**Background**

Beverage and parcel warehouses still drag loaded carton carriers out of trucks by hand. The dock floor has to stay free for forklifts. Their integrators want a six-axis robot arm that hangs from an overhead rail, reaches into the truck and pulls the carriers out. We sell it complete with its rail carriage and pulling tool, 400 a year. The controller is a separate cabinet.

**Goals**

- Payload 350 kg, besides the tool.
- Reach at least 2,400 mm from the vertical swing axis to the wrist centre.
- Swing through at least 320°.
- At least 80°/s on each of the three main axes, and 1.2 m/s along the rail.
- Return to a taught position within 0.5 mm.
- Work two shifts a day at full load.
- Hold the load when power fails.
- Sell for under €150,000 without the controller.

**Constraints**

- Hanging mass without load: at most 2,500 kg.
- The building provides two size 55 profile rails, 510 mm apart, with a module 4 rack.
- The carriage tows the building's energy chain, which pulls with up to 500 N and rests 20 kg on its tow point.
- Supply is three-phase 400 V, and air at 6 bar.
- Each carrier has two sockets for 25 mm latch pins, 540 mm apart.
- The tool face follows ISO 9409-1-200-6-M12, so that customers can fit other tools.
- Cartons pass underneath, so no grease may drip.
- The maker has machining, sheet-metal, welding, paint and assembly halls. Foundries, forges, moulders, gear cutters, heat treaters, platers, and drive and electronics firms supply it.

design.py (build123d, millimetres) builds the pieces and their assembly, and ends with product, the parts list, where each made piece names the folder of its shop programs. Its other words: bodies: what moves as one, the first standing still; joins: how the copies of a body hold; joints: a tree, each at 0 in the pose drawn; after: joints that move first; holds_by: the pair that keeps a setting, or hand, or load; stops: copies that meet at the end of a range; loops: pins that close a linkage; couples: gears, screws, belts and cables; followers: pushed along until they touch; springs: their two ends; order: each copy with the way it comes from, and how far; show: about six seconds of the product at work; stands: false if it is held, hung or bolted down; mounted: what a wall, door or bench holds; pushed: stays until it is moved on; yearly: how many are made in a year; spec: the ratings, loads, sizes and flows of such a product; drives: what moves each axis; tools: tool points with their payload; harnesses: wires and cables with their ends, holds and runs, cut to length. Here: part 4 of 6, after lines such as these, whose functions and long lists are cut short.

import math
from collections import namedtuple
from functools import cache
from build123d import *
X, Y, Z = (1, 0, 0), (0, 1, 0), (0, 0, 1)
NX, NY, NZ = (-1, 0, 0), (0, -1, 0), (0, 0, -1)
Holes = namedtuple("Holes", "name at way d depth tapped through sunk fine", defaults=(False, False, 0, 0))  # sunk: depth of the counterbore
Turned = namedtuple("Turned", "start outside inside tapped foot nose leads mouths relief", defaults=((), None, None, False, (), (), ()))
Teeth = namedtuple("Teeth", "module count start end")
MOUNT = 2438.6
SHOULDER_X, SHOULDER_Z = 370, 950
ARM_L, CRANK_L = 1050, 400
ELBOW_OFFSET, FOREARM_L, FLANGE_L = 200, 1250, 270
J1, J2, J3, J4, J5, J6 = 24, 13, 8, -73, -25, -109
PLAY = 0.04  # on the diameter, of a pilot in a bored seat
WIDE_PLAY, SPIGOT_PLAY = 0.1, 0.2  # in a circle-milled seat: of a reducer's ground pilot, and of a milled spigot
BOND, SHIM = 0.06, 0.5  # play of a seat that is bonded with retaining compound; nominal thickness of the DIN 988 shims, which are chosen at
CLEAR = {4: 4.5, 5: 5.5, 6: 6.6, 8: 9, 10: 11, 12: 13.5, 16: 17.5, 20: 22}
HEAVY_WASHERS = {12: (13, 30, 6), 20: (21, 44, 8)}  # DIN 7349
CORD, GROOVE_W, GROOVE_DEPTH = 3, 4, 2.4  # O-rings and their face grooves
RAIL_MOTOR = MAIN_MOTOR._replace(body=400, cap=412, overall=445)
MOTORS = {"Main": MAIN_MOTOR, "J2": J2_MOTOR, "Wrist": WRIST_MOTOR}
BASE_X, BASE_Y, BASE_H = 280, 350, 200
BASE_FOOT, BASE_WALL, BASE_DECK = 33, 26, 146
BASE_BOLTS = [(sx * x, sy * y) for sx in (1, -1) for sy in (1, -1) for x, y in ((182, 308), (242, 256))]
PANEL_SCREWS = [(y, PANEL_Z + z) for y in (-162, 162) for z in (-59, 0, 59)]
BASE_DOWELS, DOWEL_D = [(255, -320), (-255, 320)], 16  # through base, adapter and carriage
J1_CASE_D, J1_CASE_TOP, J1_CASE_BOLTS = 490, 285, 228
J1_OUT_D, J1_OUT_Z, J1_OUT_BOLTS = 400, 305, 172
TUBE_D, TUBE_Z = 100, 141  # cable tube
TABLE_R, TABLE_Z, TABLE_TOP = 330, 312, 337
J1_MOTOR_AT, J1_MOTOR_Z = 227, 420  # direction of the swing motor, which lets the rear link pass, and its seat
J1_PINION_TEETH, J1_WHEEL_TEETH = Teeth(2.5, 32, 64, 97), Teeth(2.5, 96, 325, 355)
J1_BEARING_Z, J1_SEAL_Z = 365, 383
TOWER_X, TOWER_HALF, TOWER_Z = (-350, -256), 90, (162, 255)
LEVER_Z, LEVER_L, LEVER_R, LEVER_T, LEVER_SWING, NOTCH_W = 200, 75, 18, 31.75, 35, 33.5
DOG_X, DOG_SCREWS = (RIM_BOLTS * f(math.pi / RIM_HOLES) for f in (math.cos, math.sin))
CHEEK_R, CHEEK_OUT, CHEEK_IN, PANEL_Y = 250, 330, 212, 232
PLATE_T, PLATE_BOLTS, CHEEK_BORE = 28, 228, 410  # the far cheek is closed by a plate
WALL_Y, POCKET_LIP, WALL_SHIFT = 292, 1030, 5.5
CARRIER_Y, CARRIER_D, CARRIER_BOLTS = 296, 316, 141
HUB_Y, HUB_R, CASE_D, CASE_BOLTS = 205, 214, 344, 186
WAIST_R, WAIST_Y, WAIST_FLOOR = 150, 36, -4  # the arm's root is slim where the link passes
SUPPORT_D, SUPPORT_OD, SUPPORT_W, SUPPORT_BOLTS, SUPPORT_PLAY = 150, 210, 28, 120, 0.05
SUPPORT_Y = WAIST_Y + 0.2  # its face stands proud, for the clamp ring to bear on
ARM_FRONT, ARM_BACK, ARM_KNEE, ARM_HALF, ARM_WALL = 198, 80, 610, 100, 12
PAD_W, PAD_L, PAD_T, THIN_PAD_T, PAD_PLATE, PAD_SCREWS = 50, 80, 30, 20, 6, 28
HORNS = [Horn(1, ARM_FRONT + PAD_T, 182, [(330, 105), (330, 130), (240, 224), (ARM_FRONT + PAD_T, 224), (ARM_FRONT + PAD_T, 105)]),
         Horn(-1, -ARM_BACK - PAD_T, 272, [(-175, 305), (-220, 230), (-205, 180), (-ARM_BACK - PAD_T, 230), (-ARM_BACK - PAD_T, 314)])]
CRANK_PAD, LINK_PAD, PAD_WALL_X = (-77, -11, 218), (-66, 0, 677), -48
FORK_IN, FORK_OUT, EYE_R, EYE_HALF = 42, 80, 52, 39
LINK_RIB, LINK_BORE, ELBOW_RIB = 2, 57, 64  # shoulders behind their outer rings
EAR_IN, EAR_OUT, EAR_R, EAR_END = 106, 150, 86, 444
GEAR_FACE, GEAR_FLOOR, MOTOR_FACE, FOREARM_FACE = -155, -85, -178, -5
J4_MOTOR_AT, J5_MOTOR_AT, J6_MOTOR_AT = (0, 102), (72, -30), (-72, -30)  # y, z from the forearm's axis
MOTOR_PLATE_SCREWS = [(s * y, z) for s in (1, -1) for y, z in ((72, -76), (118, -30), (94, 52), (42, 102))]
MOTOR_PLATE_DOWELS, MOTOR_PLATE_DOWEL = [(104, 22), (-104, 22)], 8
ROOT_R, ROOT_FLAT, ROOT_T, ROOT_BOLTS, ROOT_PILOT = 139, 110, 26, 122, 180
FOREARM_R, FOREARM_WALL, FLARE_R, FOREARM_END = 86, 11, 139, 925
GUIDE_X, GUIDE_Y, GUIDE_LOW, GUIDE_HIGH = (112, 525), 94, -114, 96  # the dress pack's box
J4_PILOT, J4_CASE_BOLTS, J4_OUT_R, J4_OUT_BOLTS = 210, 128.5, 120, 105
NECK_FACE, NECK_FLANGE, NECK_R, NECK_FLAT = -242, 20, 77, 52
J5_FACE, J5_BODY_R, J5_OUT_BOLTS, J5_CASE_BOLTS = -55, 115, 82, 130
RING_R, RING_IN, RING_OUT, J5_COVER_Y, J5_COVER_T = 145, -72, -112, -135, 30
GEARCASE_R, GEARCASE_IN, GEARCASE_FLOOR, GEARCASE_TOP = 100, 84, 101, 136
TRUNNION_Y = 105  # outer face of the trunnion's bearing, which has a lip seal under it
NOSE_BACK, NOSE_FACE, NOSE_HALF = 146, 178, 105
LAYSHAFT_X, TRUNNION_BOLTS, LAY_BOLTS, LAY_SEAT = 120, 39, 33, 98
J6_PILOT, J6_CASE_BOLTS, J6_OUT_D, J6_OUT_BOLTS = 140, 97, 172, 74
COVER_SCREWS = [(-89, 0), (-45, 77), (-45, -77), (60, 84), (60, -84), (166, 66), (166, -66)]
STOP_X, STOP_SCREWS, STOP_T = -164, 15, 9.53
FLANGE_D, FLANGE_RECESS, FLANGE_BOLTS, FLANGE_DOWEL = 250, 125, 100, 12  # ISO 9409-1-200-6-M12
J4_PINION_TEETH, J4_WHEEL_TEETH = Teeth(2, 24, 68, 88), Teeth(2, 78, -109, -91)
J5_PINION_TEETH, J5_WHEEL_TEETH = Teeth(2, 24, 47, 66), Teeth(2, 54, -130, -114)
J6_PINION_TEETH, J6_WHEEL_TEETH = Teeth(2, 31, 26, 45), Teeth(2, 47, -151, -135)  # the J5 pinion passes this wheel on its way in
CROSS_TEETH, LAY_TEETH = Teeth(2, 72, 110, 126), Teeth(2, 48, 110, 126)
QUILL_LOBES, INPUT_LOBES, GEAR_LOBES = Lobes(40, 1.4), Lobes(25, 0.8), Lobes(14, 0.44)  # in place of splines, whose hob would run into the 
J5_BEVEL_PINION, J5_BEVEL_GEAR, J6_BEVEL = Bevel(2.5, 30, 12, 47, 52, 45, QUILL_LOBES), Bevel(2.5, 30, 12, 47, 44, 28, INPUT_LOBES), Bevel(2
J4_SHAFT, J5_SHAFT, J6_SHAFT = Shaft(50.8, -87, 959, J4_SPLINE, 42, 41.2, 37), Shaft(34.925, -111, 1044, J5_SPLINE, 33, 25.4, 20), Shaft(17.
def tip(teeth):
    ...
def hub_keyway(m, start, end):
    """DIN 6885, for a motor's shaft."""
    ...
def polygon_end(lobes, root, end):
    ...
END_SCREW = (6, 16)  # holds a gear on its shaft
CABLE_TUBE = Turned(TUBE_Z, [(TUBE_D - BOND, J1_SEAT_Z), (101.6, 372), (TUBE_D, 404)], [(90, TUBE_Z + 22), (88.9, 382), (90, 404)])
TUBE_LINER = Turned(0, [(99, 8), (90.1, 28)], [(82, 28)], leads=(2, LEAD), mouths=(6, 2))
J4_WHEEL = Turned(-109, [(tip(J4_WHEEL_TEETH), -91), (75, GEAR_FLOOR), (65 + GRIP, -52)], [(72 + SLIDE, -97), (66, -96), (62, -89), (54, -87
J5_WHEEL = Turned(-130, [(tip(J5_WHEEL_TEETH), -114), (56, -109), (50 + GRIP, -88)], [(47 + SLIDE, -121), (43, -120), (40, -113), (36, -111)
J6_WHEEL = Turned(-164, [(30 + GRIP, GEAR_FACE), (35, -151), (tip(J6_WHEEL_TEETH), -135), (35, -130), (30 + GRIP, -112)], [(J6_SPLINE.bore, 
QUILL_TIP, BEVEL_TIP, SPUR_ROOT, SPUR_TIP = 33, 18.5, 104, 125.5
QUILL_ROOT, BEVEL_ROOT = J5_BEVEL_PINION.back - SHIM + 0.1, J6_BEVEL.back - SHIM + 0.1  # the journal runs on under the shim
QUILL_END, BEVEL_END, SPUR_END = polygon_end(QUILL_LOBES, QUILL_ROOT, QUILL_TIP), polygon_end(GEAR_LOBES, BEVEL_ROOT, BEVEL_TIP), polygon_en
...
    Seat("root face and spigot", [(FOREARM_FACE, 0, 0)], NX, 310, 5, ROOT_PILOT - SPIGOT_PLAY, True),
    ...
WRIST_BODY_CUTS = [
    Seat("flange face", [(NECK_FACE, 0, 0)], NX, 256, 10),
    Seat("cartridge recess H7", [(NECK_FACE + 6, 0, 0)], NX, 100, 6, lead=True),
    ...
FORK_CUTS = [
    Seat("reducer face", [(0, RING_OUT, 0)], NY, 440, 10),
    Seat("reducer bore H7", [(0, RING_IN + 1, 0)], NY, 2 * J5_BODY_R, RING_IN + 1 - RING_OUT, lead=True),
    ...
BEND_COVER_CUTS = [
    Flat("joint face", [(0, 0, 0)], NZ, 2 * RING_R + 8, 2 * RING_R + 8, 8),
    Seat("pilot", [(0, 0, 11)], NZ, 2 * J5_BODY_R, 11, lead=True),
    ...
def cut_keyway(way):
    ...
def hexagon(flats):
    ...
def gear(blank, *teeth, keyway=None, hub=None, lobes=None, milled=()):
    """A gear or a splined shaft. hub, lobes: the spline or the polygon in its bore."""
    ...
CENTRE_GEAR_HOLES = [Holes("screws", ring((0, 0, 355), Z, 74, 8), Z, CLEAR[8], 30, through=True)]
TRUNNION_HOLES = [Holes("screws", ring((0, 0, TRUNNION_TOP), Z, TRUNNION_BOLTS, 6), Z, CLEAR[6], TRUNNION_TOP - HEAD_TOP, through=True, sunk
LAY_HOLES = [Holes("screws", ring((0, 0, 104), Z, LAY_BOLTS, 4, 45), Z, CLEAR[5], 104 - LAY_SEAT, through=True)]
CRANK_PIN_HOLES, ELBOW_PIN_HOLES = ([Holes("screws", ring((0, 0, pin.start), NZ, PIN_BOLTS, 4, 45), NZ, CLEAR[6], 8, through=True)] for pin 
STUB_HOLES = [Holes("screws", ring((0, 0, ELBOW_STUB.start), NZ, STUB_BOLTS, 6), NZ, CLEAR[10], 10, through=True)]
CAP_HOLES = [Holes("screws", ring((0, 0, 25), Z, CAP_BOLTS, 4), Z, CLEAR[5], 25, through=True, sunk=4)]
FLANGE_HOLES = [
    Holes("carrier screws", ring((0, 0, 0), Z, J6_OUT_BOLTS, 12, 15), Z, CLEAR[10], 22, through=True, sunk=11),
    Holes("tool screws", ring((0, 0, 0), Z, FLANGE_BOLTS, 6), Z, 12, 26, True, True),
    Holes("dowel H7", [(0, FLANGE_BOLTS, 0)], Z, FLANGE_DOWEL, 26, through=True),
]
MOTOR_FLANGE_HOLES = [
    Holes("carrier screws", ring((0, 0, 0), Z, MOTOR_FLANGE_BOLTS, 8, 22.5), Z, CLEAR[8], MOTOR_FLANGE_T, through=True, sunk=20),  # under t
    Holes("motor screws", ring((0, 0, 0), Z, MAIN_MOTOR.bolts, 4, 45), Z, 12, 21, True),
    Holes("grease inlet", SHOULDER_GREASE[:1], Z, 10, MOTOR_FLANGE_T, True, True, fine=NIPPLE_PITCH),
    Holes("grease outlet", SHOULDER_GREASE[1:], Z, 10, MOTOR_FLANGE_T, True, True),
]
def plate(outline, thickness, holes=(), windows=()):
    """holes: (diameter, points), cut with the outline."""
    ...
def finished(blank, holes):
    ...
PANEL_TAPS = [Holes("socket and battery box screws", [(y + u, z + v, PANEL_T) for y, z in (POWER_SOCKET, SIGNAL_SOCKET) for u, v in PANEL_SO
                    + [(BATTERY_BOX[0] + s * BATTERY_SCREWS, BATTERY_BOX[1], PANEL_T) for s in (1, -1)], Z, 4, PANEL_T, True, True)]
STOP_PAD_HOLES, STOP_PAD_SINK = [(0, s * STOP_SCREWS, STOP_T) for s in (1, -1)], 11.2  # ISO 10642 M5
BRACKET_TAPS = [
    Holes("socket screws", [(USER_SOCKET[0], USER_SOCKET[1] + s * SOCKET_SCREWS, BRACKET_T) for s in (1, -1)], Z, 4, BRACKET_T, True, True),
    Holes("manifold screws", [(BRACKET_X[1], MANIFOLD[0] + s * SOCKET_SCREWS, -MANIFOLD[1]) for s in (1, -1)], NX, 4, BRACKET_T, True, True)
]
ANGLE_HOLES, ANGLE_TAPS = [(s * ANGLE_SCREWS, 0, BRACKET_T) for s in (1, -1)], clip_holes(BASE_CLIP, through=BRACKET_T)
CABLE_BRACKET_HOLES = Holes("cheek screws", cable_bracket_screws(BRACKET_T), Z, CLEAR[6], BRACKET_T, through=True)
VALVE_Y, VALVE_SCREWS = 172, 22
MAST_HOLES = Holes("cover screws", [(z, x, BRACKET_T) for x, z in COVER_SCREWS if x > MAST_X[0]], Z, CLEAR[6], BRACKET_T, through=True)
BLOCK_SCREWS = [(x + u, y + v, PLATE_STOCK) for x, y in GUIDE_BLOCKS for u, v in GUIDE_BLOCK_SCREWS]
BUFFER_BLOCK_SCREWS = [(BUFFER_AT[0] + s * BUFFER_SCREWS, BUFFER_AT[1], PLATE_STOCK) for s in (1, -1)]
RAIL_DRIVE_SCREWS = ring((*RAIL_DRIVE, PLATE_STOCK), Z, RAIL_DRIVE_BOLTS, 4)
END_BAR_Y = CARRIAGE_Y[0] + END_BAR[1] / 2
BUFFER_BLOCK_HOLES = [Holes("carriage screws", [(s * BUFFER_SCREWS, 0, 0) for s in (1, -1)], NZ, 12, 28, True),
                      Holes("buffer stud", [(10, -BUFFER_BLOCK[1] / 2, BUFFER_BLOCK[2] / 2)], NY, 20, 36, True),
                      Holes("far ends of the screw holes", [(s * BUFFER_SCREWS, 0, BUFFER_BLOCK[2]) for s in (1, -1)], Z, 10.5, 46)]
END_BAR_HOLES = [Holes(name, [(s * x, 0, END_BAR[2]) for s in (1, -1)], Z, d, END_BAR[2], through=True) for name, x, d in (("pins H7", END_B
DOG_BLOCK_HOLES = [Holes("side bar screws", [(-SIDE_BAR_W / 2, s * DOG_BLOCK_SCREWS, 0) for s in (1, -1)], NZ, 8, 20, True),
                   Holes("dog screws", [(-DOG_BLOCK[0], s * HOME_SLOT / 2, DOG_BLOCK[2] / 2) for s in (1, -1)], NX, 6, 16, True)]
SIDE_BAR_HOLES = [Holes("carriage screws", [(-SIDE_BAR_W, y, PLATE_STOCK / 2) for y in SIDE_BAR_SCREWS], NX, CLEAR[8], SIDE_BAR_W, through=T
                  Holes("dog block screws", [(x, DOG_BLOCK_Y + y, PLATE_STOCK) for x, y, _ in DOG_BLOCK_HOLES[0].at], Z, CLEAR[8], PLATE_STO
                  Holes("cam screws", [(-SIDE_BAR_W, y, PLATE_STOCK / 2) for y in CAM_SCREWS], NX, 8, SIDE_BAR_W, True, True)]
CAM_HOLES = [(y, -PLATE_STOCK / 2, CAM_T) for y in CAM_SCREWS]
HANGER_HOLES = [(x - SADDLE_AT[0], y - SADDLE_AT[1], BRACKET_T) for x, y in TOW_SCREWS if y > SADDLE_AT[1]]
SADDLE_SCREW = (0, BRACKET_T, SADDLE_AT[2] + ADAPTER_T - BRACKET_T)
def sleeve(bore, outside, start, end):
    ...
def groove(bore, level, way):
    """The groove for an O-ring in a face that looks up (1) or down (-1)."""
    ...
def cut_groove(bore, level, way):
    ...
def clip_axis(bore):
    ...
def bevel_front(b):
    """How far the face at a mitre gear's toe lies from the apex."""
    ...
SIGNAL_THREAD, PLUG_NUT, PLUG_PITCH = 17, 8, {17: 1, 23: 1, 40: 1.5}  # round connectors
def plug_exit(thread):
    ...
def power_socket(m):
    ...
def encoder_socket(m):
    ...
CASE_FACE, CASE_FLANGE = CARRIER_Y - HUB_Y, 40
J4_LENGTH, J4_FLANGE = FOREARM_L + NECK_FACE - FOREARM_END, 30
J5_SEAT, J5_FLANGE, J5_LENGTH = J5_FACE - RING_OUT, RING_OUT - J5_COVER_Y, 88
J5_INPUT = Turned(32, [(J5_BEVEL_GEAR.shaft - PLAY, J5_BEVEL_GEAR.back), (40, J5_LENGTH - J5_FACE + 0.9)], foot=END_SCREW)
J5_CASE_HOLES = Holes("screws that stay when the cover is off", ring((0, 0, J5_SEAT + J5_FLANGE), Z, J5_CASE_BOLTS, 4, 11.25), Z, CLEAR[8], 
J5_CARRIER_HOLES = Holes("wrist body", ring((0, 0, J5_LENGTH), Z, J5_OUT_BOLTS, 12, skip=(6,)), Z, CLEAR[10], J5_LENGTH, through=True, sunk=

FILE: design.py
def make_j5_reducer_case():
    r, top = J5_BODY_R - WIDE_PLAY / 2, J5_SEAT + J5_FLANGE
    with BuildPart() as case:
        add(spun([(100, 1), (r, 1, 1), (r, J5_SEAT), (RING_R - 1, J5_SEAT), (RING_R - 1, top), (r, top), (r, J5_LENGTH + 2, 1), (100, J5_LENGTH + 2)]))
        add(Rot(0, 0, J5 + 15) * prism(rounded((-106, J5_LENGTH + 1, 0), (106, J5_LENGTH + 1, 0), (100, J5_LENGTH + 6, 0), (-100, J5_LENGTH + 6, 0)), Y, -8, 8))  # thrust bridge
        cut_groove(236, top, 1)
        machine([Holes("screws", ring((0, 0, top), Z, J5_CASE_BOLTS, 16), Z, CLEAR[8], J5_FLANGE, through=True), J5_CASE_HOLES])
    return case.part


def make_j5_reducer_carrier():
    return finished(spun([(20.05, -5), (50 - PLAY / 2, -5, 1), (50 - PLAY / 2, 0), (99.95, 0), (99.95, J5_LENGTH), (20.05, J5_LENGTH)]) - groove(184, 0, -1), [J5_CARRIER_HOLES])


def make_j5_reducer_input():
    return gear(J5_INPUT, milled=[polygon_end(INPUT_LOBES, QUILL_ROOT, J5_INPUT.start)])


J6_LENGTH, J6_FLANGE = FLANGE_L - 22 - NOSE_FACE, 16
J6_INPUT = Turned(BEVEL_TIP, [(J6_BEVEL.shaft - PLAY, J6_BEVEL.back), (30, 110), (36, 116)], foot=END_SCREW)
J6_CARRIER_TAPS = [Holes("tool flange", ring((0, 0, J6_LENGTH), Z, J6_OUT_BOLTS, 12, 15), Z, 10, 17, True)]


def make_j6_reducer_case():
    with BuildPart() as case:
        add(spun([(30, -8), ((J6_PILOT - WIDE_PLAY) / 2, -8, 1), ((J6_PILOT - WIDE_PLAY) / 2, 0), (NOSE_HALF, 0), (NOSE_HALF, J6_FLANGE, 1), (89, J6_FLANGE), (89, 54, 2), (82, 54), (82, 6), (30, 6)]))
        cut_groove(150, 0, -1)
        machine([Holes("screws", ring((0, 0, J6_FLANGE), Z, J6_CASE_BOLTS, 12, 15), Z, CLEAR[8], J6_FLANGE, through=True)])
    return case.part


def make_j6_reducer_carrier():
    return finished(spun([(15.05, 7), (81.95, 7), (81.95, 55), ((J6_OUT_D - PLAY) / 2, 55), ((J6_OUT_D - PLAY) / 2, J6_LENGTH, 1), (0, J6_LENGTH), (0, 58.05), (18.05, 58.05), (18.05, 51.95), (15.05, 51.95)]), J6_CARRIER_TAPS)


def make_j6_reducer_input():
    return gear(J6_INPUT, milled=[BEVEL_END])


# ---- Carriage fittings
GUIDE_BLOCK_TAPS = [Holes("carriage", [(x, y, 0) for x, y in GUIDE_BLOCK_SCREWS], NZ, 12, 20, True)]
GEARBOX_H = 88
GEARBOX_TAPS = [Holes("carriage", ring((0, 0, 0), NZ, RAIL_DRIVE_BOLTS, 4), NZ, 12, 18, True, True), Holes("motor", ring((0, 0, GEARBOX_H), Z, RAIL_MOTOR.bolts, 4, 45), Z, 12, 22, True)]


def make_guide_block():
    section = rounded((-50, 0, 2), (50, 0, 2), (50, 67, 2), (27, 67, 0), (22, 50, 0), (27, 36, 0), (-27, 36, 0), (-22, 50, 0), (-27, 67, 0), (-50, 67, 2))
    return finished(prism(section, Y, -100, 100), GUIDE_BLOCK_TAPS)


def make_rail_gearbox():
    with BuildPart() as box:
        add(spun([(0, -PLATE_STOCK), (65 - PLAY / 2, -PLATE_STOCK), (65 - PLAY / 2, 0), (110, 0), (110, 18, 2), (76, 18, 4), (76, 46), (0, 46)]))
        add(prism(oblong(-90, 90, -90, 90, 6), Z, 46, GEARBOX_H))
        add(slab(disc(20, 60, 11), Y, -90, -93, 1, draft=0))  # plug over the coupling's screw
        cut(rod(RAIL_MOTOR.pilot, Z, GEARBOX_H - 6, GEARBOX_H), rod(60.1, Z, -PLATE_STOCK, GEARBOX_H - 11.95), rod(48, Z, 0, GEARBOX_H))
        machine(GEARBOX_TAPS)
    return box.part


def make_rail_gearbox_input():
    with BuildPart() as hub:
        add(sleeve(RAIL_MOTOR.shaft + PLAY / 2, 60, GEARBOX_H - 72, GEARBOX_H - 12))
        cut_keyway(hub_keyway(RAIL_MOTOR, GEARBOX_H - 72, GEARBOX_H))
    return hub.part


def make_rail_pinion():
    teeth = Teeth(4, 22, -PLATE_STOCK - 62, -PLATE_STOCK - 20)  # meshes with the building's rack
    return gear(Turned(teeth.start, [(tip(teeth), teeth.end), (60, GEARBOX_H - 72.5)]), teeth)


def make_buffer():
    folds = [(r, z + k) for z in range(60, 180, 20) for r, k in ((20, 0), (26, 10))]
    with BuildPart() as buffer:
        add(spun([(0, -30), (10, -30), (10, 0), (26, 0), (26, 50), *folds, (20, 180), (26, 182), (26, 230, 6), (0, 230)]))
        add(slab(oblong(-36, 36, -36, 36, 6), Z, 0, 14, 2, draft=0))
    return buffer.part


# ---- Sockets, battery box and air fittings: mounting face on z = 0
def make_socket():
    """Modular heavy-duty socket in a bulkhead housing of size 24 B, with the pins for the hood's levers."""
    with BuildPart() as socket:
        add(plate(oblong(-70, 70, -21.5, 21.5, 4), 5, [(CLEAR[4], PANEL_SOCKET_SCREWS)]))
        add(slab(oblong(-60, 60, -20, 20, 5), Z, 5, 29, draft=0))
        add([rod(8, Y, -23, 23, x, 18) for x in (-40, 40)])
        cut(prism(oblong(-56, 56, -17, 17, 3), Z, 21, 29))
    return socket.part


def make_battery_box():
    with BuildPart() as box:
        add(plate(oblong(-47, 47, -38, 38, 5), 5, [(CLEAR[4], [(s * BATTERY_SCREWS, 0) for s in (1, -1)])]))
        add(slab(oblong(-36, 36, -36, 36, 16), Z, 5, 76, 4))
    return box.part


def make_air_inlet():
    with BuildPart() as union:
        add(spun([(3, -22), (4.5, -22), (4.5, -12), (6, -12), (6, 0), (8, 0), (8, 30), (3, 30)]))
        add(prism(hexagon(19), Z, 0, 7) - rod(8, Z, 0, 7))
    return union.part


MANIFOLD_PORTS, MANIFOLD_INLETS = ((0, -17, 60), (0, 17, 60)), ((-8, -31, 20), (8, -31, 20))
TOOL_SOCKET_H, FITTING_FOOT = 38, 5.5


def make_tool_socket():
    """Surface box with an M17 socket for the tool's signals."""
    with BuildPart() as box:
        add(plate(oblong(-21, 21, -45, 45, 4), FITTING_FOOT, [(CLEAR[4], [(0, s * SOCKET_SCREWS) for s in (1, -1)])]))
        add(slab(oblong(-20, 20, -31, 31, 5), Z, 5, TOOL_SOCKET_H - 10, 2, draft=0))
        add(rod(SIGNAL_THREAD, Z, 5, TOOL_SOCKET_H))
    return box.part


def make_distance_sensor():
    with BuildPart() as sensor:
        add(slab(oblong(-50, 50, -26, 26, 4), Z, 0, 50, 3, draft=0))
        add(rod(14, X, -62, -50, 0, 25))
        cut(rod(30, Z, 0, 1))  # its window looks through the shield at the carrier
        machine([SENSOR_HOLES])
    return sensor.part


SENSOR_HOLES = Holes("screws", [(s * SENSOR_SCREWS, 0, 50) for s in (1, -1)], Z, CLEAR[5], 50, through=True, sunk=28)


def make_manifold():
    """Outlet block with two air couplings."""
    with BuildPart() as block:
        add(plate(oblong(-16, 16, -45, 45, 3), FITTING_FOOT, [(CLEAR[4], [(0, s * SOCKET_SCREWS) for s in (1, -1)])]))
        add(slab(oblong(-16, 16, -31, 31, 3), Z, 5, 30, 2, draft=0))
        for x, y, z in MANIFOLD_PORTS:
            add(Pos(x, y) * prism(hexagon(19), Z, 30, 38))
            add(rod(16, Z, 38, z, x, y))
    return block.part


def make_valve_block():
    with BuildPart() as valve:
        add(plate(oblong(-30, 30, -20, 20, 3), 10, [(CLEAR[6], [(s * VALVE_SCREWS, 0) for s in (1, -1)])]))
        add(slab(oblong(-14, 14, -20, 20, 3), Z, 10, 110, 2, draft=0))
        add(slab(oblong(-40, -8, -64, -12, 3), Z, 0, 34, 2, draft=0))  # supply end
        add([slab(disc(0, y, 9), Z, 110, 150, 2, draft=0) for y in (-10, 10)])
    return valve.part


def cylinder_port(far):
    return -CYLINDER / 2 - 14, 0, CYLINDER_FOOT + (CYLINDER_L - 20 if far else 20)


END_HOLES = [Holes("barrel screws", ring((0, 0, z), way, 40, 4, 45), way, CLEAR[8], depth, through=True, sunk=depth - 30) for z, way, depth in ((0, NZ, CYLINDER_FOOT + 40), (CYLINDER_FOOT + CYLINDER_L, Z, 40))]
BARREL_TAPS = [Holes("ends", moved(f.at, f.way, -f.depth), f.way, 8, 25, True) for f in END_HOLES]


def make_cylinder_barrel():
    h = CYLINDER / 2 - 1
    with BuildPart() as barrel:
        add(prism(oblong(-h, h, -h, h, 9), Z, CYLINDER_FOOT + 40, CYLINDER_FOOT + CYLINDER_L - 40))
        cut(rod(63, Z, 0, PISTON_TOP))
        machine(BARREL_TAPS)
    return barrel.part


def make_cylinder_end(far):
    h, (x, _, z) = CYLINDER / 2, cylinder_port(far)
    with BuildPart() as end:
        add(prism(oblong(-h, h, -h, h, 6), Z, z - 20, z + 20))
        add(rod(15, X, x, -h, 0, z))
        if not far:
            add(plate(oblong(-h, h, -60, 60, 4), CYLINDER_FOOT, [(CLEAR[8], CYLINDER_SCREWS)]))
            cut(rod(LATCH_D + 0.1, Z, 0, z + 20))
        machine([END_HOLES[far]])
    return end.part


ROD_TIP = 1 - BLOCK_H - BEAM  # drawn in, it leaves the slot free
SWITCH_L, SWITCH_H, SWITCH_AT = 30, 7, {"free": (14, PISTON_TOP - PISTON_L / 2), "latched": (-14, PISTON_TOP - PISTON_L / 2 - LATCH_STROKE)}


def make_cylinder_rod():
    piston = PISTON_TOP - PISTON_L
    with BuildPart() as piston_rod:
        add(spun([(0, ROD_TIP), (LATCH_D / 2 - 4, ROD_TIP), (LATCH_D / 2, ROD_TIP + 14), (LATCH_D / 2, piston), (31.45, piston), (31.45, PISTON_TOP), (0, PISTON_TOP)]))
    return piston_rod.part


def make_cylinder_switch():
    return slab(oblong(-4, 4, -SWITCH_L / 2, SWITCH_L / 2, 2), Z, 0, SWITCH_H, 1, draft=0)


TURRET = Pos(0, 0, MOUNT) * Rot(0, 180, 0)
BASE = TURRET * Rot(0, 0, J1)
SHOULDER = TURRET * Pos(SHOULDER_X, 0, SHOULDER_Z)
ARM = SHOULDER * Rot(0, J2, 0)
CRANK = SHOULDER * Rot(0, J3, 0)
LINK = CRANK * Pos(-CRANK_L, 0, 0) * Rot(0, J2 - J3, 0)
ELBOW = ARM * Pos(0, 0, ARM_L) * Rot(0, J3 - J2, 0)
FORE = ELBOW * Pos(0, 0, ELBOW_OFFSET)
WRIST = FORE * Pos(FOREARM_L, 0, 0) * Rot(J4, 0, 0)
FORK = WRIST * Rot(0, J5, 0)
TOOL = FORK * Pos(FLANGE_L, 0, 0) * Rot(J6, 0, 0)
PANEL = on(BASE, (-BASE_X, 0, 0), NX, 180)
RAIL_MOTOR_PLACE = on(BASE, (*RAIL_DRIVE, GEARBOX_H - ADAPTER_T), NZ)
J1_MOTOR = on(TURRET, (*J1_MOTOR_XY, J1_MOTOR_Z), NZ, -J1_MOTOR_AT)
SOCKETS_TOWARDS = {"J4": 90, "J5": 0, "J6": 180}
BRACKET = on(ELBOW, (0, -EAR_OUT, 0), NY)
OUTLET = on(BRACKET, (BRACKET_X[1], MANIFOLD[0], -MANIFOLD[1]), NX, 90)
GUIDE = on(FORE, (0, GUIDE_Y, 0), Y)
HOSE_SLIDE = on(FORE, (TROLLEY_X, HOSE_Y, HOSE_Z), X)
VALVE = TOOL * Pos(BEAM_X, VALVE_Y + 4, BEAM_TOP)
SENSOR = on(TOOL, (SHIELD_X, *SENSOR_AT), NX)
MAST = on(FORK, (0, GEARCASE_TOP + COVER_T, 0), Y, -90)
STATOR, ROTOR = on(FORK, (FLANGE_L, 0, 0), X), on(TOOL, way=X)


def shoulder_motor(s):
    return on(SHOULDER, (0, s * CHEEK_OUT, 0), (0, -s, 0), -90 * s)


def cylinder_place(s):
    return TOOL * Pos(BEAM_X, s * LATCH_Y, BEAM_TOP + BLOCK_H)

# ================================================================ where each copy goes, in the order of assembly
PLACES, BODIES, JOINS = {}, {"carriage": []}, []
IRON_CASTINGS = ("Table", "Turret", "Shoulder plate", "Upper arm", "Crank", "Rear link", "Elbow housing", "Motor plate", "Wrist body", "Wrist fork", "Bend cover")
HOLDS, ENDS = {}, {}  # clips and plugs, for the harnesses


def point(frame, at=(0, 0, 0)):
    return [round(v, 4) for v in (frame * Pos(at)).position]


def direction(frame, way=Z):
    return [round(v, 7) for v in (frame * Pos(way)).position - frame.position]


def copy(piece, body, place, join=None, to=None):
    """Notes one more copy of a piece, and gives its name."""
    PLACES.setdefault(piece, []).append(place)
    name = f"{piece}-{len(PLACES[piece])}"
    BODIES.setdefault(body, []).append(name)
    if join:
        JOINS.append([name, to, join])
    return name


def last(piece):
    return f"{piece}-{len(PLACES[piece])}"


def step(names, frame, way=Z, travel=80):
    return {"put": names, "from": direction(frame, way), "travel": travel}


def put(piece, body, place, way=Z, travel=80, join=None, to=None):
    """One copy, brought from that side of its own frame."""
    return step([copy(piece, body, place, join, to)], place, way, travel)


def group(name, frame, way, travel, *steps):
    return {"group": name, "steps": [{"put": steps[0]["put"]}, *steps[1:]]}, step(["@" + name], frame, way, travel)


def fittings(piece, body, frame, points, way, travel=25):
    return step([copy(piece, body, on(frame, p, way)) for p in points], frame, way, travel)


def screws(d, length, body, frame, points, way=Z, sunk=0):
    return fittings(f"Screw M{d}x{length}", body, frame, points, way, length + d + 12 + sunk)


def screws_in(holes, length, body, frame):
    d = next(size for size, clear in CLEAR.items() if clear == holes.d)
    return screws(d, length, body, frame, moved(holes.at, holes.way, -holes.sunk), holes.way, holes.sunk)


def washered_screws(d, length, frame, points, way, sunk=0):
    """Hardened washers spread the heads' load on the carriage's aluminium."""
    return [fittings(f"Heavy washer M{d}", "carriage", frame, points, way), screws(d, length, "carriage", frame, moved(points, way, HEAVY_WASHERS[d][2]), way, sunk)]


def dowels(size, body, seat, frame, points, way, depth):
    return [put(f"Dowel {size}", body, on(frame, p, way) * Pos(0, 0, -depth), Z, depth + 20, "press", seat) for p in points]


def dowel_pair(size, body, seat, frame, points, way, depth):
    """A round dowel locates, and a diamond pin clocks."""
    line = facing(points[1], way).to_local_coords(Vector(points[0]))
    place = on(frame, points[1], way, math.degrees(math.atan2(line.Y, line.X))) * Pos(0, 0, -depth)
    return [*dowels(size, body, seat, frame, points[:1], way, depth), put(f"Diamond pin {size}", body, place, Z, depth + 20, "press", seat)]


def behind_flange(piece, length, body, frame, points, open_sides=(Y, NY, Z, NZ)):
    """Screws and washers along x behind a flange come in from the side."""
    sides = {}
    for p in points:
        sides.setdefault(max(open_sides, key=lambda side: Vector(side).dot(Vector(p))), []).append(p)
    return [{"put": fittings(piece, body, frame, near, X)["put"], "path": [direction(frame, (length + 2, 0, 0)), direction(frame, Vector(side) * 90)]} for side, near in sides.items()]


def clip(name, c, body, frame, screw=12):
    place = on(frame, c.at, c.way, c.spin)
    seat = place * Pos(0, 0, c.post)
    steps = [put(f"Clip post {c.post}", body, place, Z, 30)] if c.post else []
    steps += [put(f"Cable clip {c.bore}", body, seat, Z, 30), screws(6, screw, body, seat, [(0, 0, CLIP_TAB)], Z, c.bore + 20)]
    HOLDS[name] = {"by": last(f"Cable clip {c.bore}"), "at": point(seat, clip_axis(c.bore)), "along": direction(seat, Y)}
    return steps


def angled_plug(name, thread, pins, body, socket, place, piece=None):
    fit = put(piece or f"Plug M{thread}", body, place, Z, 20)
    ENDS[name] = {"on": socket, "drawn": fit["put"][0], "by": f"M{thread} {pins}", "at": point(place, plug_exit(thread)), "out": direction(place, X), "keyed": "label"}
    return fit


def motor_plugs(joint, kind, m, body, housing):
    power, encoder = {"Rail": (90, 0), "J1": (15, 0), "J2": (0, 0), "J3": (180, 180), "J4": (90, 180), "J5": (90, 0), "J6": (45, 0)}[joint]  # how each is turned
    return [angled_plug(f"{joint} power", m.plug, 6, body, last(f"{kind} motor housing"), on(housing, power_socket(m), X, power)),
            angled_plug(f"{joint} encoder", SIGNAL_THREAD, 8, body, last(f"{kind} motor cap"), on(housing, encoder_socket(m), X, encoder))]


def plugs(cuts, name, body, frame):
    return [fittings(f"Blanking plug M{f.d}", body, frame, f.at, f.way) for f in cuts if f.name == name]

def bearing(name, place, way, outer, inner, fit=None, travel=60):
    """outer, inner: the body of each ring and the copy that it sits in or on. The inner ring is pressed on. The outer ring slides in to its shoulder, unless it has a fit."""
    return step([copy(f"Bearing {name} {side}", body, place, join, seat) for side, (body, seat), join in (("outer ring", outer, fit), ("inner ring", inner, "press"))], place, way, travel)


def lip_seal(size, body, seat, place, way, travel=60):
    """Its open side, +z, faces the grease."""
    return put(f"Seal {size}", body, place, way, travel, "press", seat)


def o_ring(bore, body, frame, level, way):
    """In the groove of a face at that level, which looks up (1) or down (-1)."""
    return put(f"O-ring {bore}", body, frame * Pos(0, 0, level - way * GROOVE_DEPTH / 2), (0, 0, way), 150)


def end_screw(body, place, z, way, washer="Washer 24"):
    return [fittings(washer, body, place, [(0, 0, z)], way), screws(6, 16, body, place, moved([(0, 0, z)], way, 2), way)]


def mitre_gear(piece, b, shim, body, shaft, place, washer="Washer 24"):
    """A shim sets the backlash, and the polygon drives. An end screw holds the gear; on a hollow shaft it is bonded."""
    steps = [put(f"Shim {b.shaft}x{shim}", body, place * Pos(0, 0, b.back - SHIM), NZ, 30), put(piece, body, place, NZ, 40, None if washer else "glue", shaft)]
    return steps + (end_screw(body, place, bevel_front(b), NZ, washer) if washer else [])


def meshing(wheel, pinion, towards, spin=0):
    """How far a pinion is turned to mesh with a wheel that is turned by spin."""
    return towards + 180 + 180 / pinion.count + (towards - spin) * wheel.count / pinion.count


def motor(joint, kind, body, place, turn, pinion, end_screw, flange_screw):
    """A servo motor gets its O-ring and pinion on the bench, and is then screwed to its seat. turn: of the housing and of the rotor."""
    m, housing, rotor = MOTORS[kind], place * Rot(0, 0, turn[0]), place * Rot(0, 0, turn[1])
    parts = [copy(f"{kind} motor {part}", body, housing) for part in ("housing", "stator", "brake", "encoder", "cap")] + [copy(f"{kind} motor rotor", f"{joint} rotor", rotor)]
    return [*group(f"{joint} motor", place, NZ, 200,
                   step(parts, place),
                   o_ring(round(m.pilot) + 4, body, housing, 0, 1),
                   put(pinion, f"{joint} rotor", rotor),
                   screws(8, end_screw, f"{joint} rotor", rotor, [(0, 0, m.shaft_l + end_screw - 15)])),
            screws(m.screw, flange_screw, body, housing, ring((0, 0, -m.flange), NZ, m.bolts, 4, 45), NZ),
            *motor_plugs(joint, kind, m, body, housing)]


def carriage_steps():
    deck, top = BASE * Pos(0, 0, -ADAPTER_T - PLATE_STOCK), lambda points: [(p[0], p[1], 0) for p in points]
    drive, block = on(BASE, (*RAIL_DRIVE, -ADAPTER_T)), on(BASE, (*BUFFER_AT, -ADAPTER_T))
    bar, edge, hanger = on(deck, (0, END_BAR_Y, 0), NZ), deck * Pos(-CARRIAGE_X, 0, 0), BASE * Pos(*SADDLE_AT[:2], BRACKET_T - ADAPTER_T)
    dog_block, cam = on(edge, (0, DOG_BLOCK_Y, 0), NZ), on(edge, (-SIDE_BAR_W, 0, 0), NX)
    dog = on(dog_block, (-DOG_BLOCK[0], 0, DOG_BLOCK[2] / 2), NX)
    return [
        {"put": [copy("Carriage plate", "carriage", deck)]},
        fittings("Guide block", "carriage", deck, top(GUIDE_BLOCKS), NZ),
        *washered_screws(12, 40, deck, moved(BLOCK_SCREWS, NZ, BLOCK_SINK), Z, BLOCK_SINK),
        put("End bar", "carriage", bar),
        screws_in(END_BAR_HOLES[1], 45, "carriage", bar),
        *dowels("16x60", "carriage", "End bar-1", bar, END_BAR_HOLES[0].at, Z, 20),
        put("Adapter plate", "carriage", BASE * Pos(0, 0, -ADAPTER_T)),
        *dowel_pair("16x80", "carriage", "Adapter plate-1", BASE, top(BASE_DOWELS), Z, 60),
        *washered_screws(20, 80, deck, top(ADAPTER_SCREWS), NZ),
        step([copy("Rail gearbox", "carriage", drive), copy("Rail pinion", "rail pinion", drive), copy("Rail gearbox input", "rail rotor", drive)], drive, Z, 150),
        *washered_screws(12, 60, deck, top(RAIL_DRIVE_SCREWS), NZ),
        step([copy(f"Rail motor {part}", "rail rotor" if part == "rotor" else "carriage", RAIL_MOTOR_PLACE) for part in ("housing", "stator", "rotor", "brake", "encoder", "cap")], drive, Z, 120),
        screws(12, 35, "carriage", RAIL_MOTOR_PLACE, ring((0, 0, -RAIL_MOTOR.flange), NZ, RAIL_MOTOR.bolts, 4, 45), NZ),
        *motor_plugs("Rail", "Rail", RAIL_MOTOR, "carriage", RAIL_MOTOR_PLACE),
        *clip("carriage", RAIL_CLIP, "carriage", deck),
        put("Buffer block", "carriage", block),
        *washered_screws(12, 65, deck, top(BUFFER_BLOCK_SCREWS), NZ),
        fittings("Buffer", "carriage", block, BUFFER_BLOCK_HOLES[1].at, NY, 60),
        put("Side bar", "carriage", edge, NX), screws_in(SIDE_BAR_HOLES[0], 40, "carriage", edge),
        put("Dog block", "carriage", dog_block), screws_in(SIDE_BAR_HOLES[1], 55, "carriage", edge),
        put("Home dog", "carriage", dog), screws(6, 16, "carriage", dog_block, moved(DOG_BLOCK_HOLES[1].at, NX, HOME_DOG[2]), NX),
        put("Limit cam", "carriage", cam), screws(8, 25, "carriage", cam, CAM_HOLES),
        put("Tow plate", "carriage", on(BASE, (0, 0, BRACKET_T - ADAPTER_T), NZ, -90), NZ),
        screws(8, 25, "carriage", deck, [(x, y, PLATE_STOCK + BRACKET_T) for x, y in TOW_SCREWS if y < SADDLE_AT[1]]),
        put("Saddle hanger", "carriage", hanger), screws(8, 30, "carriage", hanger, HANGER_HOLES),
        put("Cable saddle", "carriage", on(BASE, SADDLE_AT, NY), Z, 30), screws(12, 35, "carriage", hanger, [SADDLE_SCREW], Y),
    ]


def panel_steps():
    """Once the arm's harness lies in the robot, its clamp and its earth lug are screwed down through the open window, and the panel then shuts the base."""
    face, angle = PANEL * Pos(0, 0, PANEL_T), on(BASE, ANGLE_AT, NX)
    return [
        fittings("Earth lock washer", "carriage", BASE, [EARTH_STUD], NX),
        {"group": "harness clamp", "steps": [{"put": [copy("Clamp angle", "carriage", angle)]}, *clip("base", BASE_CLIP, "carriage", angle, 10)]},
        {"put": ["@harness clamp"], "path": [direction(BASE, way) for way in ((-60, 0, 8.5), (-160, 0, 0))]},
        screws(6, 16, "carriage", angle, ANGLE_HOLES),
        fittings("Earth screw", "carriage", BASE, moved([EARTH_STUD], NX, LOCK_WASHER_T + LUG_T), NX),
        *group("panel", PANEL, Z, 60,
               put("Connector panel", "carriage", PANEL),
               fittings("Socket", "carriage", face, [(*POWER_SOCKET, 0), (*SIGNAL_SOCKET, 0)], Z),
               put("Battery box", "carriage", face * Pos(*BATTERY_BOX)),
               screws(4, 10, "carriage", PANEL, moved(PANEL_TAPS[0].at, Z, 5)),
               fittings("Air inlet", "carriage", face, [(*p, 0) for p in AIR_INLETS], Z, 40),
               fittings("Bulkhead nut", "carriage", PANEL, [(*p, 0) for p in AIR_INLETS], NZ, 30)),
        screws(6, 16, "carriage", face, [(*p, 0) for p in PANEL_SCREWS]),
    ]


def cable_bracket(name, s, c):
    """It gets its clip on the bench, and comes down the middle of the bay, past the horns."""
    seat, path = TURRET * cable_bracket_seat(s), [direction(TURRET, way) for way in ((0, -s * 150, 0), (0, 0, 600))]
    return [{"group": name, "steps": [{"put": [copy("Cable bracket", "turret", seat)]}, *clip(name, c, "turret", seat, 10)]},
            {"put": ["@" + name], "path": path},
            {"put": screws_in(CABLE_BRACKET_HOLES, 16, "turret", seat)["put"], "path": path}]


def base_steps():
    collar, tube_end = TUBE_LINER.outside[0][1], CABLE_TUBE.outside[-1][1]
    return [
        put("Base", "carriage", BASE),
        screws(20, 65, "carriage", BASE, [(x, y, BASE_FOOT) for x, y in BASE_BOLTS]),
        *plugs(BASE_CUTS, "grease outlet", "carriage", BASE),
        put("Stop lever", "stop lever", on(BASE, (-DOG_X - LEVER_T / 2, 0, LEVER_Z), X), Y, 100),
        *dowels("16x80", "carriage", "Base-1", BASE, [(TOWER_X[0], 0, LEVER_Z)], NX, 81),
        *group("cable tube", BASE, Z, 100,
               put("Cable tube", "carriage", BASE, join="glue", to="Base-1"),
               *[put("Tube liner", "carriage", on(BASE, (0, 0, z), way), NZ, 40, "press", "Cable tube-1") for z, way in ((TUBE_Z - collar, Z), (tube_end + collar, NZ))]),
        *group("J1 reducer", BASE, Z, 300,
               step([copy("J1 reducer case", "carriage", BASE), copy("J1 reducer carrier", "turret", TURRET), copy("J1 reducer input", "J1 input", TURRET)], BASE),
               o_ring(420, "carriage", BASE, BASE_H, -1), o_ring(290, "turret", TURRET, J1_OUT_Z, 1)),
        screws(16, 110, "carriage", BASE, ring((0, 0, J1_CASE_TOP), Z, J1_CASE_BOLTS, 20, 9)),
        put("Centre gear", "J1 input", TURRET, Z, 120),
        screws_in(CENTRE_GEAR_HOLES[0], 45, "J1 input", TURRET),
        bearing("6824", TURRET * Pos(0, 0, J1_BEARING_Z), Z, ("turret", "Table-1"), ("J1 input", "Centre gear-1")),
        *group("turret", TURRET, Z, 150,
               put("Table", "turret", TURRET),
               lip_seal("100x120x12", "turret", "Table-1", on(TURRET, (0, 0, J1_SEAL_Z + 12), NZ), Z, 120),
               *dowels("20x50", "turret", "Table-1", TURRET, [(DOG_X, 0, TABLE_Z)], NZ, TABLE_TOP - TABLE_Z),
               put("Stop dog", "turret", on(TURRET, (DOG_X + LEVER_T / 2, 0, TABLE_Z), NX), Y, 50),
               screws(12, 40, "turret", TURRET, DOG_BOLTS),
               fittings("Grease nipple", "turret", TURRET, J1_GREASE[:1], Z), fittings("Blanking plug M10", "turret", TURRET, J1_GREASE[1:], Z),
               put("Turret", "turret", TURRET, Z, 120),
               screws(16, 40, "turret", TURRET, moved(DRUM_SCREWS, NZ, 13), NZ),
               screws(16, 70, "turret", TURRET, LEDGE_SCREWS),
               *plugs(TURRET_CUTS, "bracket holes", "turret", TURRET),
               *[s for name, c in (("skirt", J1_CLIP), ("far cheek", CHEEK_CLIP), ("turret", TURRET_CLIP)) for s in clip(name, c, "turret", TURRET)]),
        {"put": screws(16, 60, "turret", TURRET, TABLE_SCREWS[:3])["put"], "path": [direction(TURRET, way) for way in ((0, 0, 150), (0, 110, 0), (0, 0, 500))]},  # from beside the rear horn
        screws(16, 60, "turret", TURRET, TABLE_SCREWS[3:]),
        *motor("J1", "Main", "turret", J1_MOTOR, (0, J1_MOTOR_AT - meshing(J1_WHEEL_TEETH, J1_PINION_TEETH, J1_MOTOR_AT)), "J1 pinion", 30, 35),
        *cable_bracket("near bracket", -1, NEAR_BRACKET_CLIP), *cable_bracket("far bracket", 1, FAR_BRACKET_CLIP),
    ]


def shoulder_reducer(joint, kind, body, s):
    """On the near (-1) or far (1) side."""
    carrier, case = (on(frame, (0, s * CARRIER_Y, 0), (0, -s, 0)) for frame in (SHOULDER, ARM if s < 0 else CRANK))
    return [
        *group(f"{joint} reducer", carrier, NZ, 220,
               step([copy(f"{kind} reducer case", body, case), copy(f"{kind} reducer carrier", "turret", carrier)], carrier),
               o_ring(348, body, case, CASE_FACE, 1), o_ring(250, "turret", carrier, 0, -1)),
        screws(12, 60, body, case, ring((0, 0, CASE_FACE - CASE_FLANGE), NZ, CASE_BOLTS, 24), NZ),
    ]


def shoulder_drive(joint, kind, pinion, face, s):
    return [fittings("Grease nipple", "turret", face, SHOULDER_GREASE[:1], Z), fittings("Blanking plug M10", "turret", face, SHOULDER_GREASE[1:], Z),
            *motor(joint, kind, "turret", shoulder_motor(s), (0, 0), pinion, 30, 35)]


def shoulder_steps():
    """The far plate's outer screws come last, so that it settles on the bearings' axis within its spigot's play."""
    near, far = on(SHOULDER, (0, -CHEEK_OUT, 0), NY), on(SHOULDER, (0, CHEEK_OUT, 0), Y, 180)
    return [
        screws(16, 60, "turret", near, ring((0, 0, 0), Z, CARRIER_BOLTS, 20)),
        screws(16, 25, "turret", TURRET, [p for f in STOP_RING for p in f.at], NY),
        put("Motor flange", "turret", near), screws_in(MOTOR_FLANGE_HOLES[0], 35, "turret", near),
        fittings("Washer M10", "turret", near, STAY_SCREWS, Z), put("Cable stay", "turret", near * Pos(0, 0, 2)), screws(10, 20, "turret", near, moved(STAY_SCREWS, Z, 2 + COVER_T)),
        *shoulder_drive("J2", "J2", "J2 reducer input", near, -1),
        *shoulder_reducer("J3", "Shoulder", "crank", 1),
        put("Shoulder plate", "turret", far),
        screws(16, 60, "turret", far, ring((0, 0, 0), Z, CARRIER_BOLTS, 20)),
        screws(16, 55, "turret", far, ring((0, 0, 0), Z, PLATE_BOLTS, 12, 15)),
        *shoulder_drive("J3", "Main", "Shoulder reducer input", far, 1),
    ]


def pivot_bearings(name, seal, frame, rib, face, housing, pins, body):
    """Two taper roller bearings, back to back in a bore, and their seals. The preload is set by a spacer on a pin, and by shims on two stubs."""
    sides = list(zip((1, -1), pins))
    one_pin = pins[0] == pins[1]
    steps = [bearing(name, on(frame, (0, s * rib, 0), (0, s, 0)), Z, housing, (body, pin), "press" if one_pin else "glue") for s, pin in sides]
    if one_pin:
        steps.insert(1, put("Pin spacer", body, on(frame, way=NY), Z, 60))
    return [*steps, *[lip_seal(seal, *housing, on(frame, (0, s * face, 0), (0, -s, 0)), NZ, 30) for s, _ in sides]]


def link_pin(piece, holes, body, frame):
    """The cup goes in first: on the press's anvil it backs both cones while the pin comes through."""
    place = on(frame, (-CRANK_L, 0, 0), NY)
    return [put("Pin cup", body, place, Z, 150), put(piece, body, place, NZ, 240), screws(12, 30, body, place, [(0, 0, 67)], Z, 80), screws_in(holes[0], 20, body, place)]


def buffer_pad(thickness, body, seat):
    return [put(f"Buffer pad {thickness}", body, seat, Z, 40), screws(8, 20, body, seat, [(0, s * PAD_SCREWS, PAD_PLATE) for s in (1, -1)], Z, thickness)]


def arm_steps():
    clamp = on(ARM, (0, SUPPORT_Y, 0), Y)
    support = clamp * Pos(0, 0, -SUPPORT_W)
    steps = [
        *[s for horn in HORNS for s in buffer_pad(PAD_T, "turret", TURRET * horn_seat(horn))],
        {"group": "arm and crank", "steps": [
            {"put": [copy("Upper arm", "arm", ARM)]},
            *plugs(ARM_CUTS, "equipment holes", "arm", ARM),
            *clip("hub", HUB_CLIP, "arm", ARM), *clip("arm back", BACK_CLIP, "arm", ARM), *clip("arm", ARM_CLIP, "arm", ARM),
            *pivot_bearings("30212", "80x110x10", ARM * Pos(0, 0, ARM_L), ELBOW_RIB, ARM_HALF, ("arm", "Upper arm-1"), ("Elbow stub-1", "Elbow stub-2"), "elbow"),
            *buffer_pad(PAD_T, "arm", on(ARM, CRANK_PAD, NX)), *buffer_pad(THIN_PAD_T, "arm", on(ARM, LINK_PAD, NX)),
            put("End cap", "arm", on(ARM, (0, WAIST_FLOOR, 0), Y), Z, 80, "press", "Upper arm-1"),
            put("Bearing NU1930 outer ring", "arm", support),
            put("Clamp ring", "arm", clamp),
            screws(6, 16, "arm", clamp, ring((0, 0, COVER_T), Z, SUPPORT_BOLTS, 8)),
            *shoulder_reducer("J2", "J2", "arm", -1),
            *group("crank", CRANK, Y, 220, put("Crank", "crank", CRANK), put("V-ring", "crank", clamp * Pos(0, 0, COVER_T), NZ, 60, "press", "Crank-1"),
                   put("Bearing NU1930 inner ring", "crank", support, NZ, 60, "press", "Crank-1"))]},
        {"put": ["@arm and crank"], "path": [direction(TURRET, way) for way in ((0, WALL_SHIFT, 0), (0, 0, 600))]},
        *shoulder_steps(),
        put("Elbow housing", "elbow", ELBOW, Z, 250),
        *plugs(ELBOW_CUTS, "equipment holes", "elbow", ELBOW),
        *plugs(ELBOW_CUTS, "grease ports", "elbow", ELBOW),
        *clip("elbow", ELBOW_CLIP, "elbow", ELBOW),
    ]
    for s in (1, -1):
        stub, cap = on(ELBOW, way=(0, -s, 0)), on(ELBOW, (0, s * EAR_OUT, 0), (0, s, 0))
        steps += group(f"{'far' if s > 0 else 'near'} stub", stub, NZ, 120, put("Elbow stub", "elbow", stub), put("Shim 60x75", "elbow", stub * Pos(0, 0, ELBOW_STUB.outside[1][1]), Z, 40))
        steps += [screws_in(STUB_HOLES[0], 25, "elbow", stub), put("Elbow cap", "elbow", cap), screws_in(CAP_HOLES[0], 30, "elbow", cap)]
    return steps + [
        *group("rear link", LINK, NX, 200,
               put("Rear link", "link", LINK),
               *pivot_bearings("33207", "45x72x8", LINK, LINK_RIB, EYE_HALF, ("link", "Rear link-1"), ["Crank pin-1"] * 2, "crank"),
               *pivot_bearings("33207", "45x72x8", LINK * Pos(0, 0, ARM_L), LINK_RIB, EYE_HALF, ("link", "Rear link-1"), ["Elbow pin-1"] * 2, "elbow")),
        *link_pin("Crank pin", CRANK_PIN_HOLES, "crank", CRANK), *link_pin("Elbow pin", ELBOW_PIN_HOLES, "elbow", ELBOW),
    ]


def bevel_cartridge(piece, holder, body, place, spin):
    """A shaft with a mitre gear, in two bearings that are pressed on by their inner rings."""
    shaft, name = place * Rot(0, 0, spin), f"Cross shaft-{len(PLACES.get('Cross shaft', [])) + 1}"
    return [
        put(piece, holder, place),
        *group(f"{body} with bearing", place, Z, 120, put("Cross shaft", body, shaft), bearing("6003", place * Pos(0, 0, 94), Z, (holder, last(piece)), (body, name))),
        bearing("6003", place * Pos(0, 0, 33), NZ, (holder, last(piece)), (body, name)),
        *mitre_gear("J6 mitre gear", J6_BEVEL, 24, body, name, shaft),
    ]


def spur_gear(piece, body, place):
    return [put(piece, body, place, Z, 50), *end_screw(body, place, CROSS_TEETH.end, Z)]


def drive_shaft(joint, piece, shaft, frame):
    """Both ends are TIG-welded in, and the straightened shaft is bonded into its wheel's spline."""
    body = f"{joint} shaft"
    JOINS.append([f"{joint} shaft end-1", f"{joint} wheel-1", "glue"])
    return group(f"{piece} with ends", frame, Z, 80,
                 put(piece, body, frame),
                 *([put("Steady bush", body, frame * Pos(0, 0, (J6_SHAFT.start + J6_SHAFT.end) / 2), NZ, 600, "glue", f"{piece}-1")] if shaft is J5_SHAFT else []),
                 *[put(f"{joint} shaft end", body, on(frame, (0, 0, z), way), NZ, 40, "weld", f"{piece}-1") for z, way in ((shaft.start, Z), (shaft.end, NZ))])


def forearm_steps():
    """The three shafts slide in by hand from behind the elbow, one inside the other, until their splined ends stand out of the open forearm."""
    outer, inner = on(FORE, way=X), on(FORE, way=X, spin=J4)
    return [
        put("Forearm", "elbow", FORE, X),
        *[s for points in (ROOT_PAIR, ROOT_RING) for piece, length, seat in (("Washer M12", 20, ROOT_T), ("Screw M12x45", 45, ROOT_T + 2.5))
          for s in behind_flange(piece, length, "elbow", FORE, moved(points, X, seat), (Y, NY, Z))],
        *plugs(FOREARM_CUTS, "drain", "elbow", FORE),
        lip_seal("65x95x10", "elbow", "Elbow housing-1", on(FORE, (GEAR_FLOOR + 29, 0, 0), NX), Z, 140),
        *group("J4 shaft", outer, NZ, 1300,
               put("J4 wheel", "J4 shaft", outer),
               bearing("6013", outer * Pos(0, 0, GEAR_FLOOR), Z, ("elbow", "Elbow housing-1"), ("J4 shaft", "J4 wheel-1")),
               lip_seal("50x62x7", "J4 shaft", "J4 wheel-1", on(outer, (0, 0, J4_WHEEL.inside[2][1]), NZ), Z),
               *drive_shaft("J4", "J4 drive tube", J4_SHAFT, outer)),
        *group("J5 shaft", inner, NZ, 1300,
               put("J5 wheel", "J5 shaft", inner),
               bearing("6910", inner * Pos(0, 0, J4_WHEEL.start), Z, ("J4 shaft", "J4 wheel-1"), ("J5 shaft", "J5 wheel-1")),
               lip_seal("30x40x7", "J5 shaft", "J5 wheel-1", on(inner, (0, 0, J5_WHEEL.inside[2][1]), NZ), Z),
               *drive_shaft("J5", "J5 drive tube", J5_SHAFT, inner)),
        *group("J6 shaft", inner, NZ, 1350,
               put("J6 wheel", "J6 shaft", inner),
               bearing("6906", inner * Pos(0, 0, J5_WHEEL.start), Z, ("J5 shaft", "J5 wheel-1"), ("J6 shaft", "J6 wheel-1")),
               bearing("6906", inner * Pos(0, 0, J6_WHEEL.start), NZ, ("elbow", "Motor plate-1"), ("J6 shaft", "J6 wheel-1")),
               *drive_shaft("J6", "J6 drive shaft", J6_SHAFT, inner)),
        *dowel_pair("8x24", "elbow", "Elbow housing-1", FORE, [(GEAR_FACE, y, z) for y, z in MOTOR_PLATE_DOWELS], NX, 14),
        *group("motor plate", FORE, NX, 60, put("Motor plate", "elbow", FORE), fittings("Shim 37x47", "elbow", FORE, [(J6_WHEEL.start - SHIM, 0, 0)], X)),
        screws(8, 25, "elbow", FORE, [(GEAR_FACE - 8, y, z) for y, z in MOTOR_PLATE_SCREWS], NX),
    ]

def wrist_steps():
    """Reducer and wrist body go onto the splines in plain sight, while the shafts are still free to turn."""
    roll, neck = on(FORE, (FOREARM_END, 0, 0), X), on(WRIST, way=NX)
    bend, bend_case, bend_input = on(WRIST, (0, J5_FACE, 0), NY), on(FORK, (0, J5_FACE, 0), NY), on(WRIST, way=NY, spin=180 / J5_BEVEL_GEAR.count)
    cross, lay, cross_spin = on(WRIST, way=Y), on(FORK, (LAYSHAFT_X, 0, 0), Y), 180 / J6_BEVEL.count
    lay_spin = meshing(CROSS_TEETH, LAY_TEETH, 0, cross_spin)
    twist, twist_input, flange = on(FORK, (NOSE_FACE, 0, 0), X), on(FORK, (LAYSHAFT_X, 0, 0), X), on(TOOL, way=X)
    dome, lid = on(FORK, (0, J5_COVER_Y, 0), NY), on(FORK, (0, GEARCASE_TOP, 0), Y)
    pads = [on(WRIST, (STOP_X, 0, s * NECK_FLAT), (0, 0, s)) for s in (1, -1)]
    return [
        *group("J4 reducer", roll, Z, 180,
               step([copy("J4 reducer case", "elbow", roll), copy("J4 reducer carrier", "wrist", roll * Rot(0, 0, J4)), copy("J4 reducer input", "J4 shaft", roll)], roll),
               o_ring(220, "elbow", roll, 0, -1), o_ring(110, "wrist", roll, J4_LENGTH, 1)),
        screws(8, 50, "elbow", roll, ring((0, 0, J4_FLANGE), Z, J4_CASE_BOLTS, 16), Z, J4_LENGTH),
        *group("wrist body", WRIST, X, 100,
               put("Wrist body", "wrist", WRIST),
               *[s for pad in pads for s in (put("Stop pad", "wrist", pad), fittings("Countersunk screw", "wrist", pad, STOP_PAD_HOLES, Z))],
               *group("neck cartridge", neck, Z, 260,
                      put("Neck cartridge", "wrist", neck),
                      *group("quill", neck, Z, 230,
                             put("Quill", "J5 shaft", neck), bearing("6909", neck * Pos(0, 0, 160), NZ, ("wrist", "Neck cartridge-1"), ("J5 shaft", "Quill-1"), travel=160)),
                      bearing("6909", neck * Pos(0, 0, 47), NZ, ("wrist", "Neck cartridge-1"), ("J5 shaft", "Quill-1")),
                      lip_seal("50x72x8", "wrist", "Neck cartridge-1", on(neck, (0, 0, 232), NZ), NZ),
                      *group("pinion shaft", neck, NZ, 200,
                             put("J6 pinion shaft", "J6 shaft", neck), bearing("6903", neck * Pos(0, 0, 33), NZ, ("J5 shaft", "Quill-1"), ("J6 shaft", "J6 pinion shaft-1"))),
                      bearing("6705", neck * Pos(0, 0, 168), Z, ("J5 shaft", "Quill-1"), ("J6 shaft", "J6 pinion shaft-1"), travel=100),
                      lip_seal("25x32x4", "J5 shaft", "Quill-1", on(neck, (0, 0, 177), NZ), NZ, 100),
                      *mitre_gear("J5 mitre pinion", J5_BEVEL_PINION, 55, "J5 shaft", "Quill-1", neck, None),
                      *mitre_gear("J6 mitre gear", J6_BEVEL, 24, "J6 shaft", "J6 pinion shaft-1", neck))),
        *behind_flange("Screw M10x35", 35, "wrist", WRIST, ring((NECK_FACE + NECK_FLANGE, 0, 0), X, J4_OUT_BOLTS, 16, 11.25)),
        put("Wrist fork", "fork", FORK, X, 320),
        *group("J5 reducer", bend, Z, 130,
               step([copy("J5 reducer case", "fork", bend_case), copy("J5 reducer carrier", "wrist", bend), copy("J5 reducer input", "J5 input", bend_input)], bend),
               *mitre_gear("J5 mitre gear", J5_BEVEL_GEAR, 40, "J5 input", "J5 reducer input-1", bend_input, "Washer 34"),
               o_ring(184, "wrist", bend, 0, -1), o_ring(236, "fork", bend_case, J5_SEAT + J5_FLANGE, 1)),
        screws_in(J5_CARRIER_HOLES, 90, "wrist", bend),
        screws_in(J5_CASE_HOLES, 30, "fork", bend_case),
        put("Bend cover", "fork", dome),
        screws(8, 55, "fork", dome, ring((0, 0, 15), Z, J5_CASE_BOLTS, 16)),
        *plugs(BEND_COVER_CUTS, "grease ports", "fork", dome),
        lip_seal("100x120x8", "fork", "Wrist fork-1", cross * Pos(0, 0, GEARCASE_IN), Z, 80),
        *group("trunnion", cross, Z, 140, *bevel_cartridge("Trunnion", "wrist", "cross shaft", cross, cross_spin),
               bearing("6820", cross * Pos(0, 0, TRUNNION_Y - 13), NZ, ("fork", "Wrist fork-1"), ("wrist", "Trunnion-1"), "glue", 120)),
        screws_in(TRUNNION_HOLES[0], 30, "wrist", cross),
        *group("layshaft", lay, Z, 140, *bevel_cartridge("Lay cartridge", "fork", "layshaft", lay, lay_spin)),
        screws_in(LAY_HOLES[0], 12, "fork", lay),
        *spur_gear("Cross gear", "cross shaft", cross * Rot(0, 0, cross_spin)), *spur_gear("Lay gear", "layshaft", lay * Rot(0, 0, lay_spin)),
        put("Gear cover", "fork", lid),
        screws(6, 16, "fork", lid, [(x, z, COVER_T) for x, z in COVER_SCREWS if x < MAST_X[0]]),
        put("Hose mast", "fork", MAST), screws_in(MAST_HOLES, 20, "fork", MAST),
        *[s for name, c in MAST_CLIPS.items() for s in clip(name, c, "fork", MAST, 10)],
        *plugs(FORK_CUTS, "grease ports", "fork", FORK), *plugs(WRIST_BODY_CUTS, "grease ports", "wrist", WRIST),
        *group("J6 reducer", twist, Z, 80,
               step([copy("J6 reducer case", "fork", twist), copy("J6 reducer carrier", "tool", twist * Rot(0, 0, J6)), copy("J6 reducer input", "J6 input", twist_input)], twist),
               *mitre_gear("J6 mitre gear", J6_BEVEL, 24, "J6 input", "J6 reducer input-1", twist_input),
               o_ring(150, "fork", twist, 0, -1)),
        screws(8, 30, "fork", twist, ring((0, 0, J6_FLANGE), Z, J6_CASE_BOLTS, 12, 15)),
        put("Tool flange", "tool", flange),
        screws_in(FLANGE_HOLES[0], 25, "tool", flange),
        put("Dowel", "tool", flange * Pos(0, FLANGE_BOLTS, -16), Z, 40, "press", "Tool flange-1"),
    ]


def wrist_drive_steps():
    """The motors close the gear room."""
    steps = []
    for joint, (y, z), wheel, pinion, spin, end_screw in (("J4", J4_MOTOR_AT, J4_WHEEL_TEETH, J4_PINION_TEETH, 0, 30), ("J5", J5_MOTOR_AT, J5_WHEEL_TEETH, J5_PINION_TEETH, J4, 30),
                                                         ("J6", J6_MOTOR_AT, J6_WHEEL_TEETH, J6_PINION_TEETH, J4, 20)):
        turn = (SOCKETS_TOWARDS[joint], meshing(wheel, pinion, math.degrees(math.atan2(z, y)), spin))
        steps += motor(joint, "Wrist", "elbow", on(FORE, (MOTOR_FACE, y, z), X), turn, f"{joint} pinion", end_screw, 25)
    return steps + [
        *group("socket bracket", BRACKET, Z, 100,
               put("Socket bracket", "elbow", BRACKET),
               put("Tool socket", "elbow", BRACKET * Pos(*USER_SOCKET, BRACKET_T)),
               put("Outlet block", "elbow", OUTLET),
               *[screws(4, 10, "elbow", BRACKET, moved(f.at, f.way, FITTING_FOOT), f.way) for f in BRACKET_TAPS]),
        screws(6, 12, "elbow", BRACKET, [(*p, BRACKET_T) for p in BRACKET_SCREWS]),
        angled_plug("tool plug", SIGNAL_THREAD, 12, "elbow", "Tool socket-1", on(BRACKET, (*USER_SOCKET, BRACKET_T + TOOL_SOCKET_H), Z, 65), "Tool plug"),
    ]
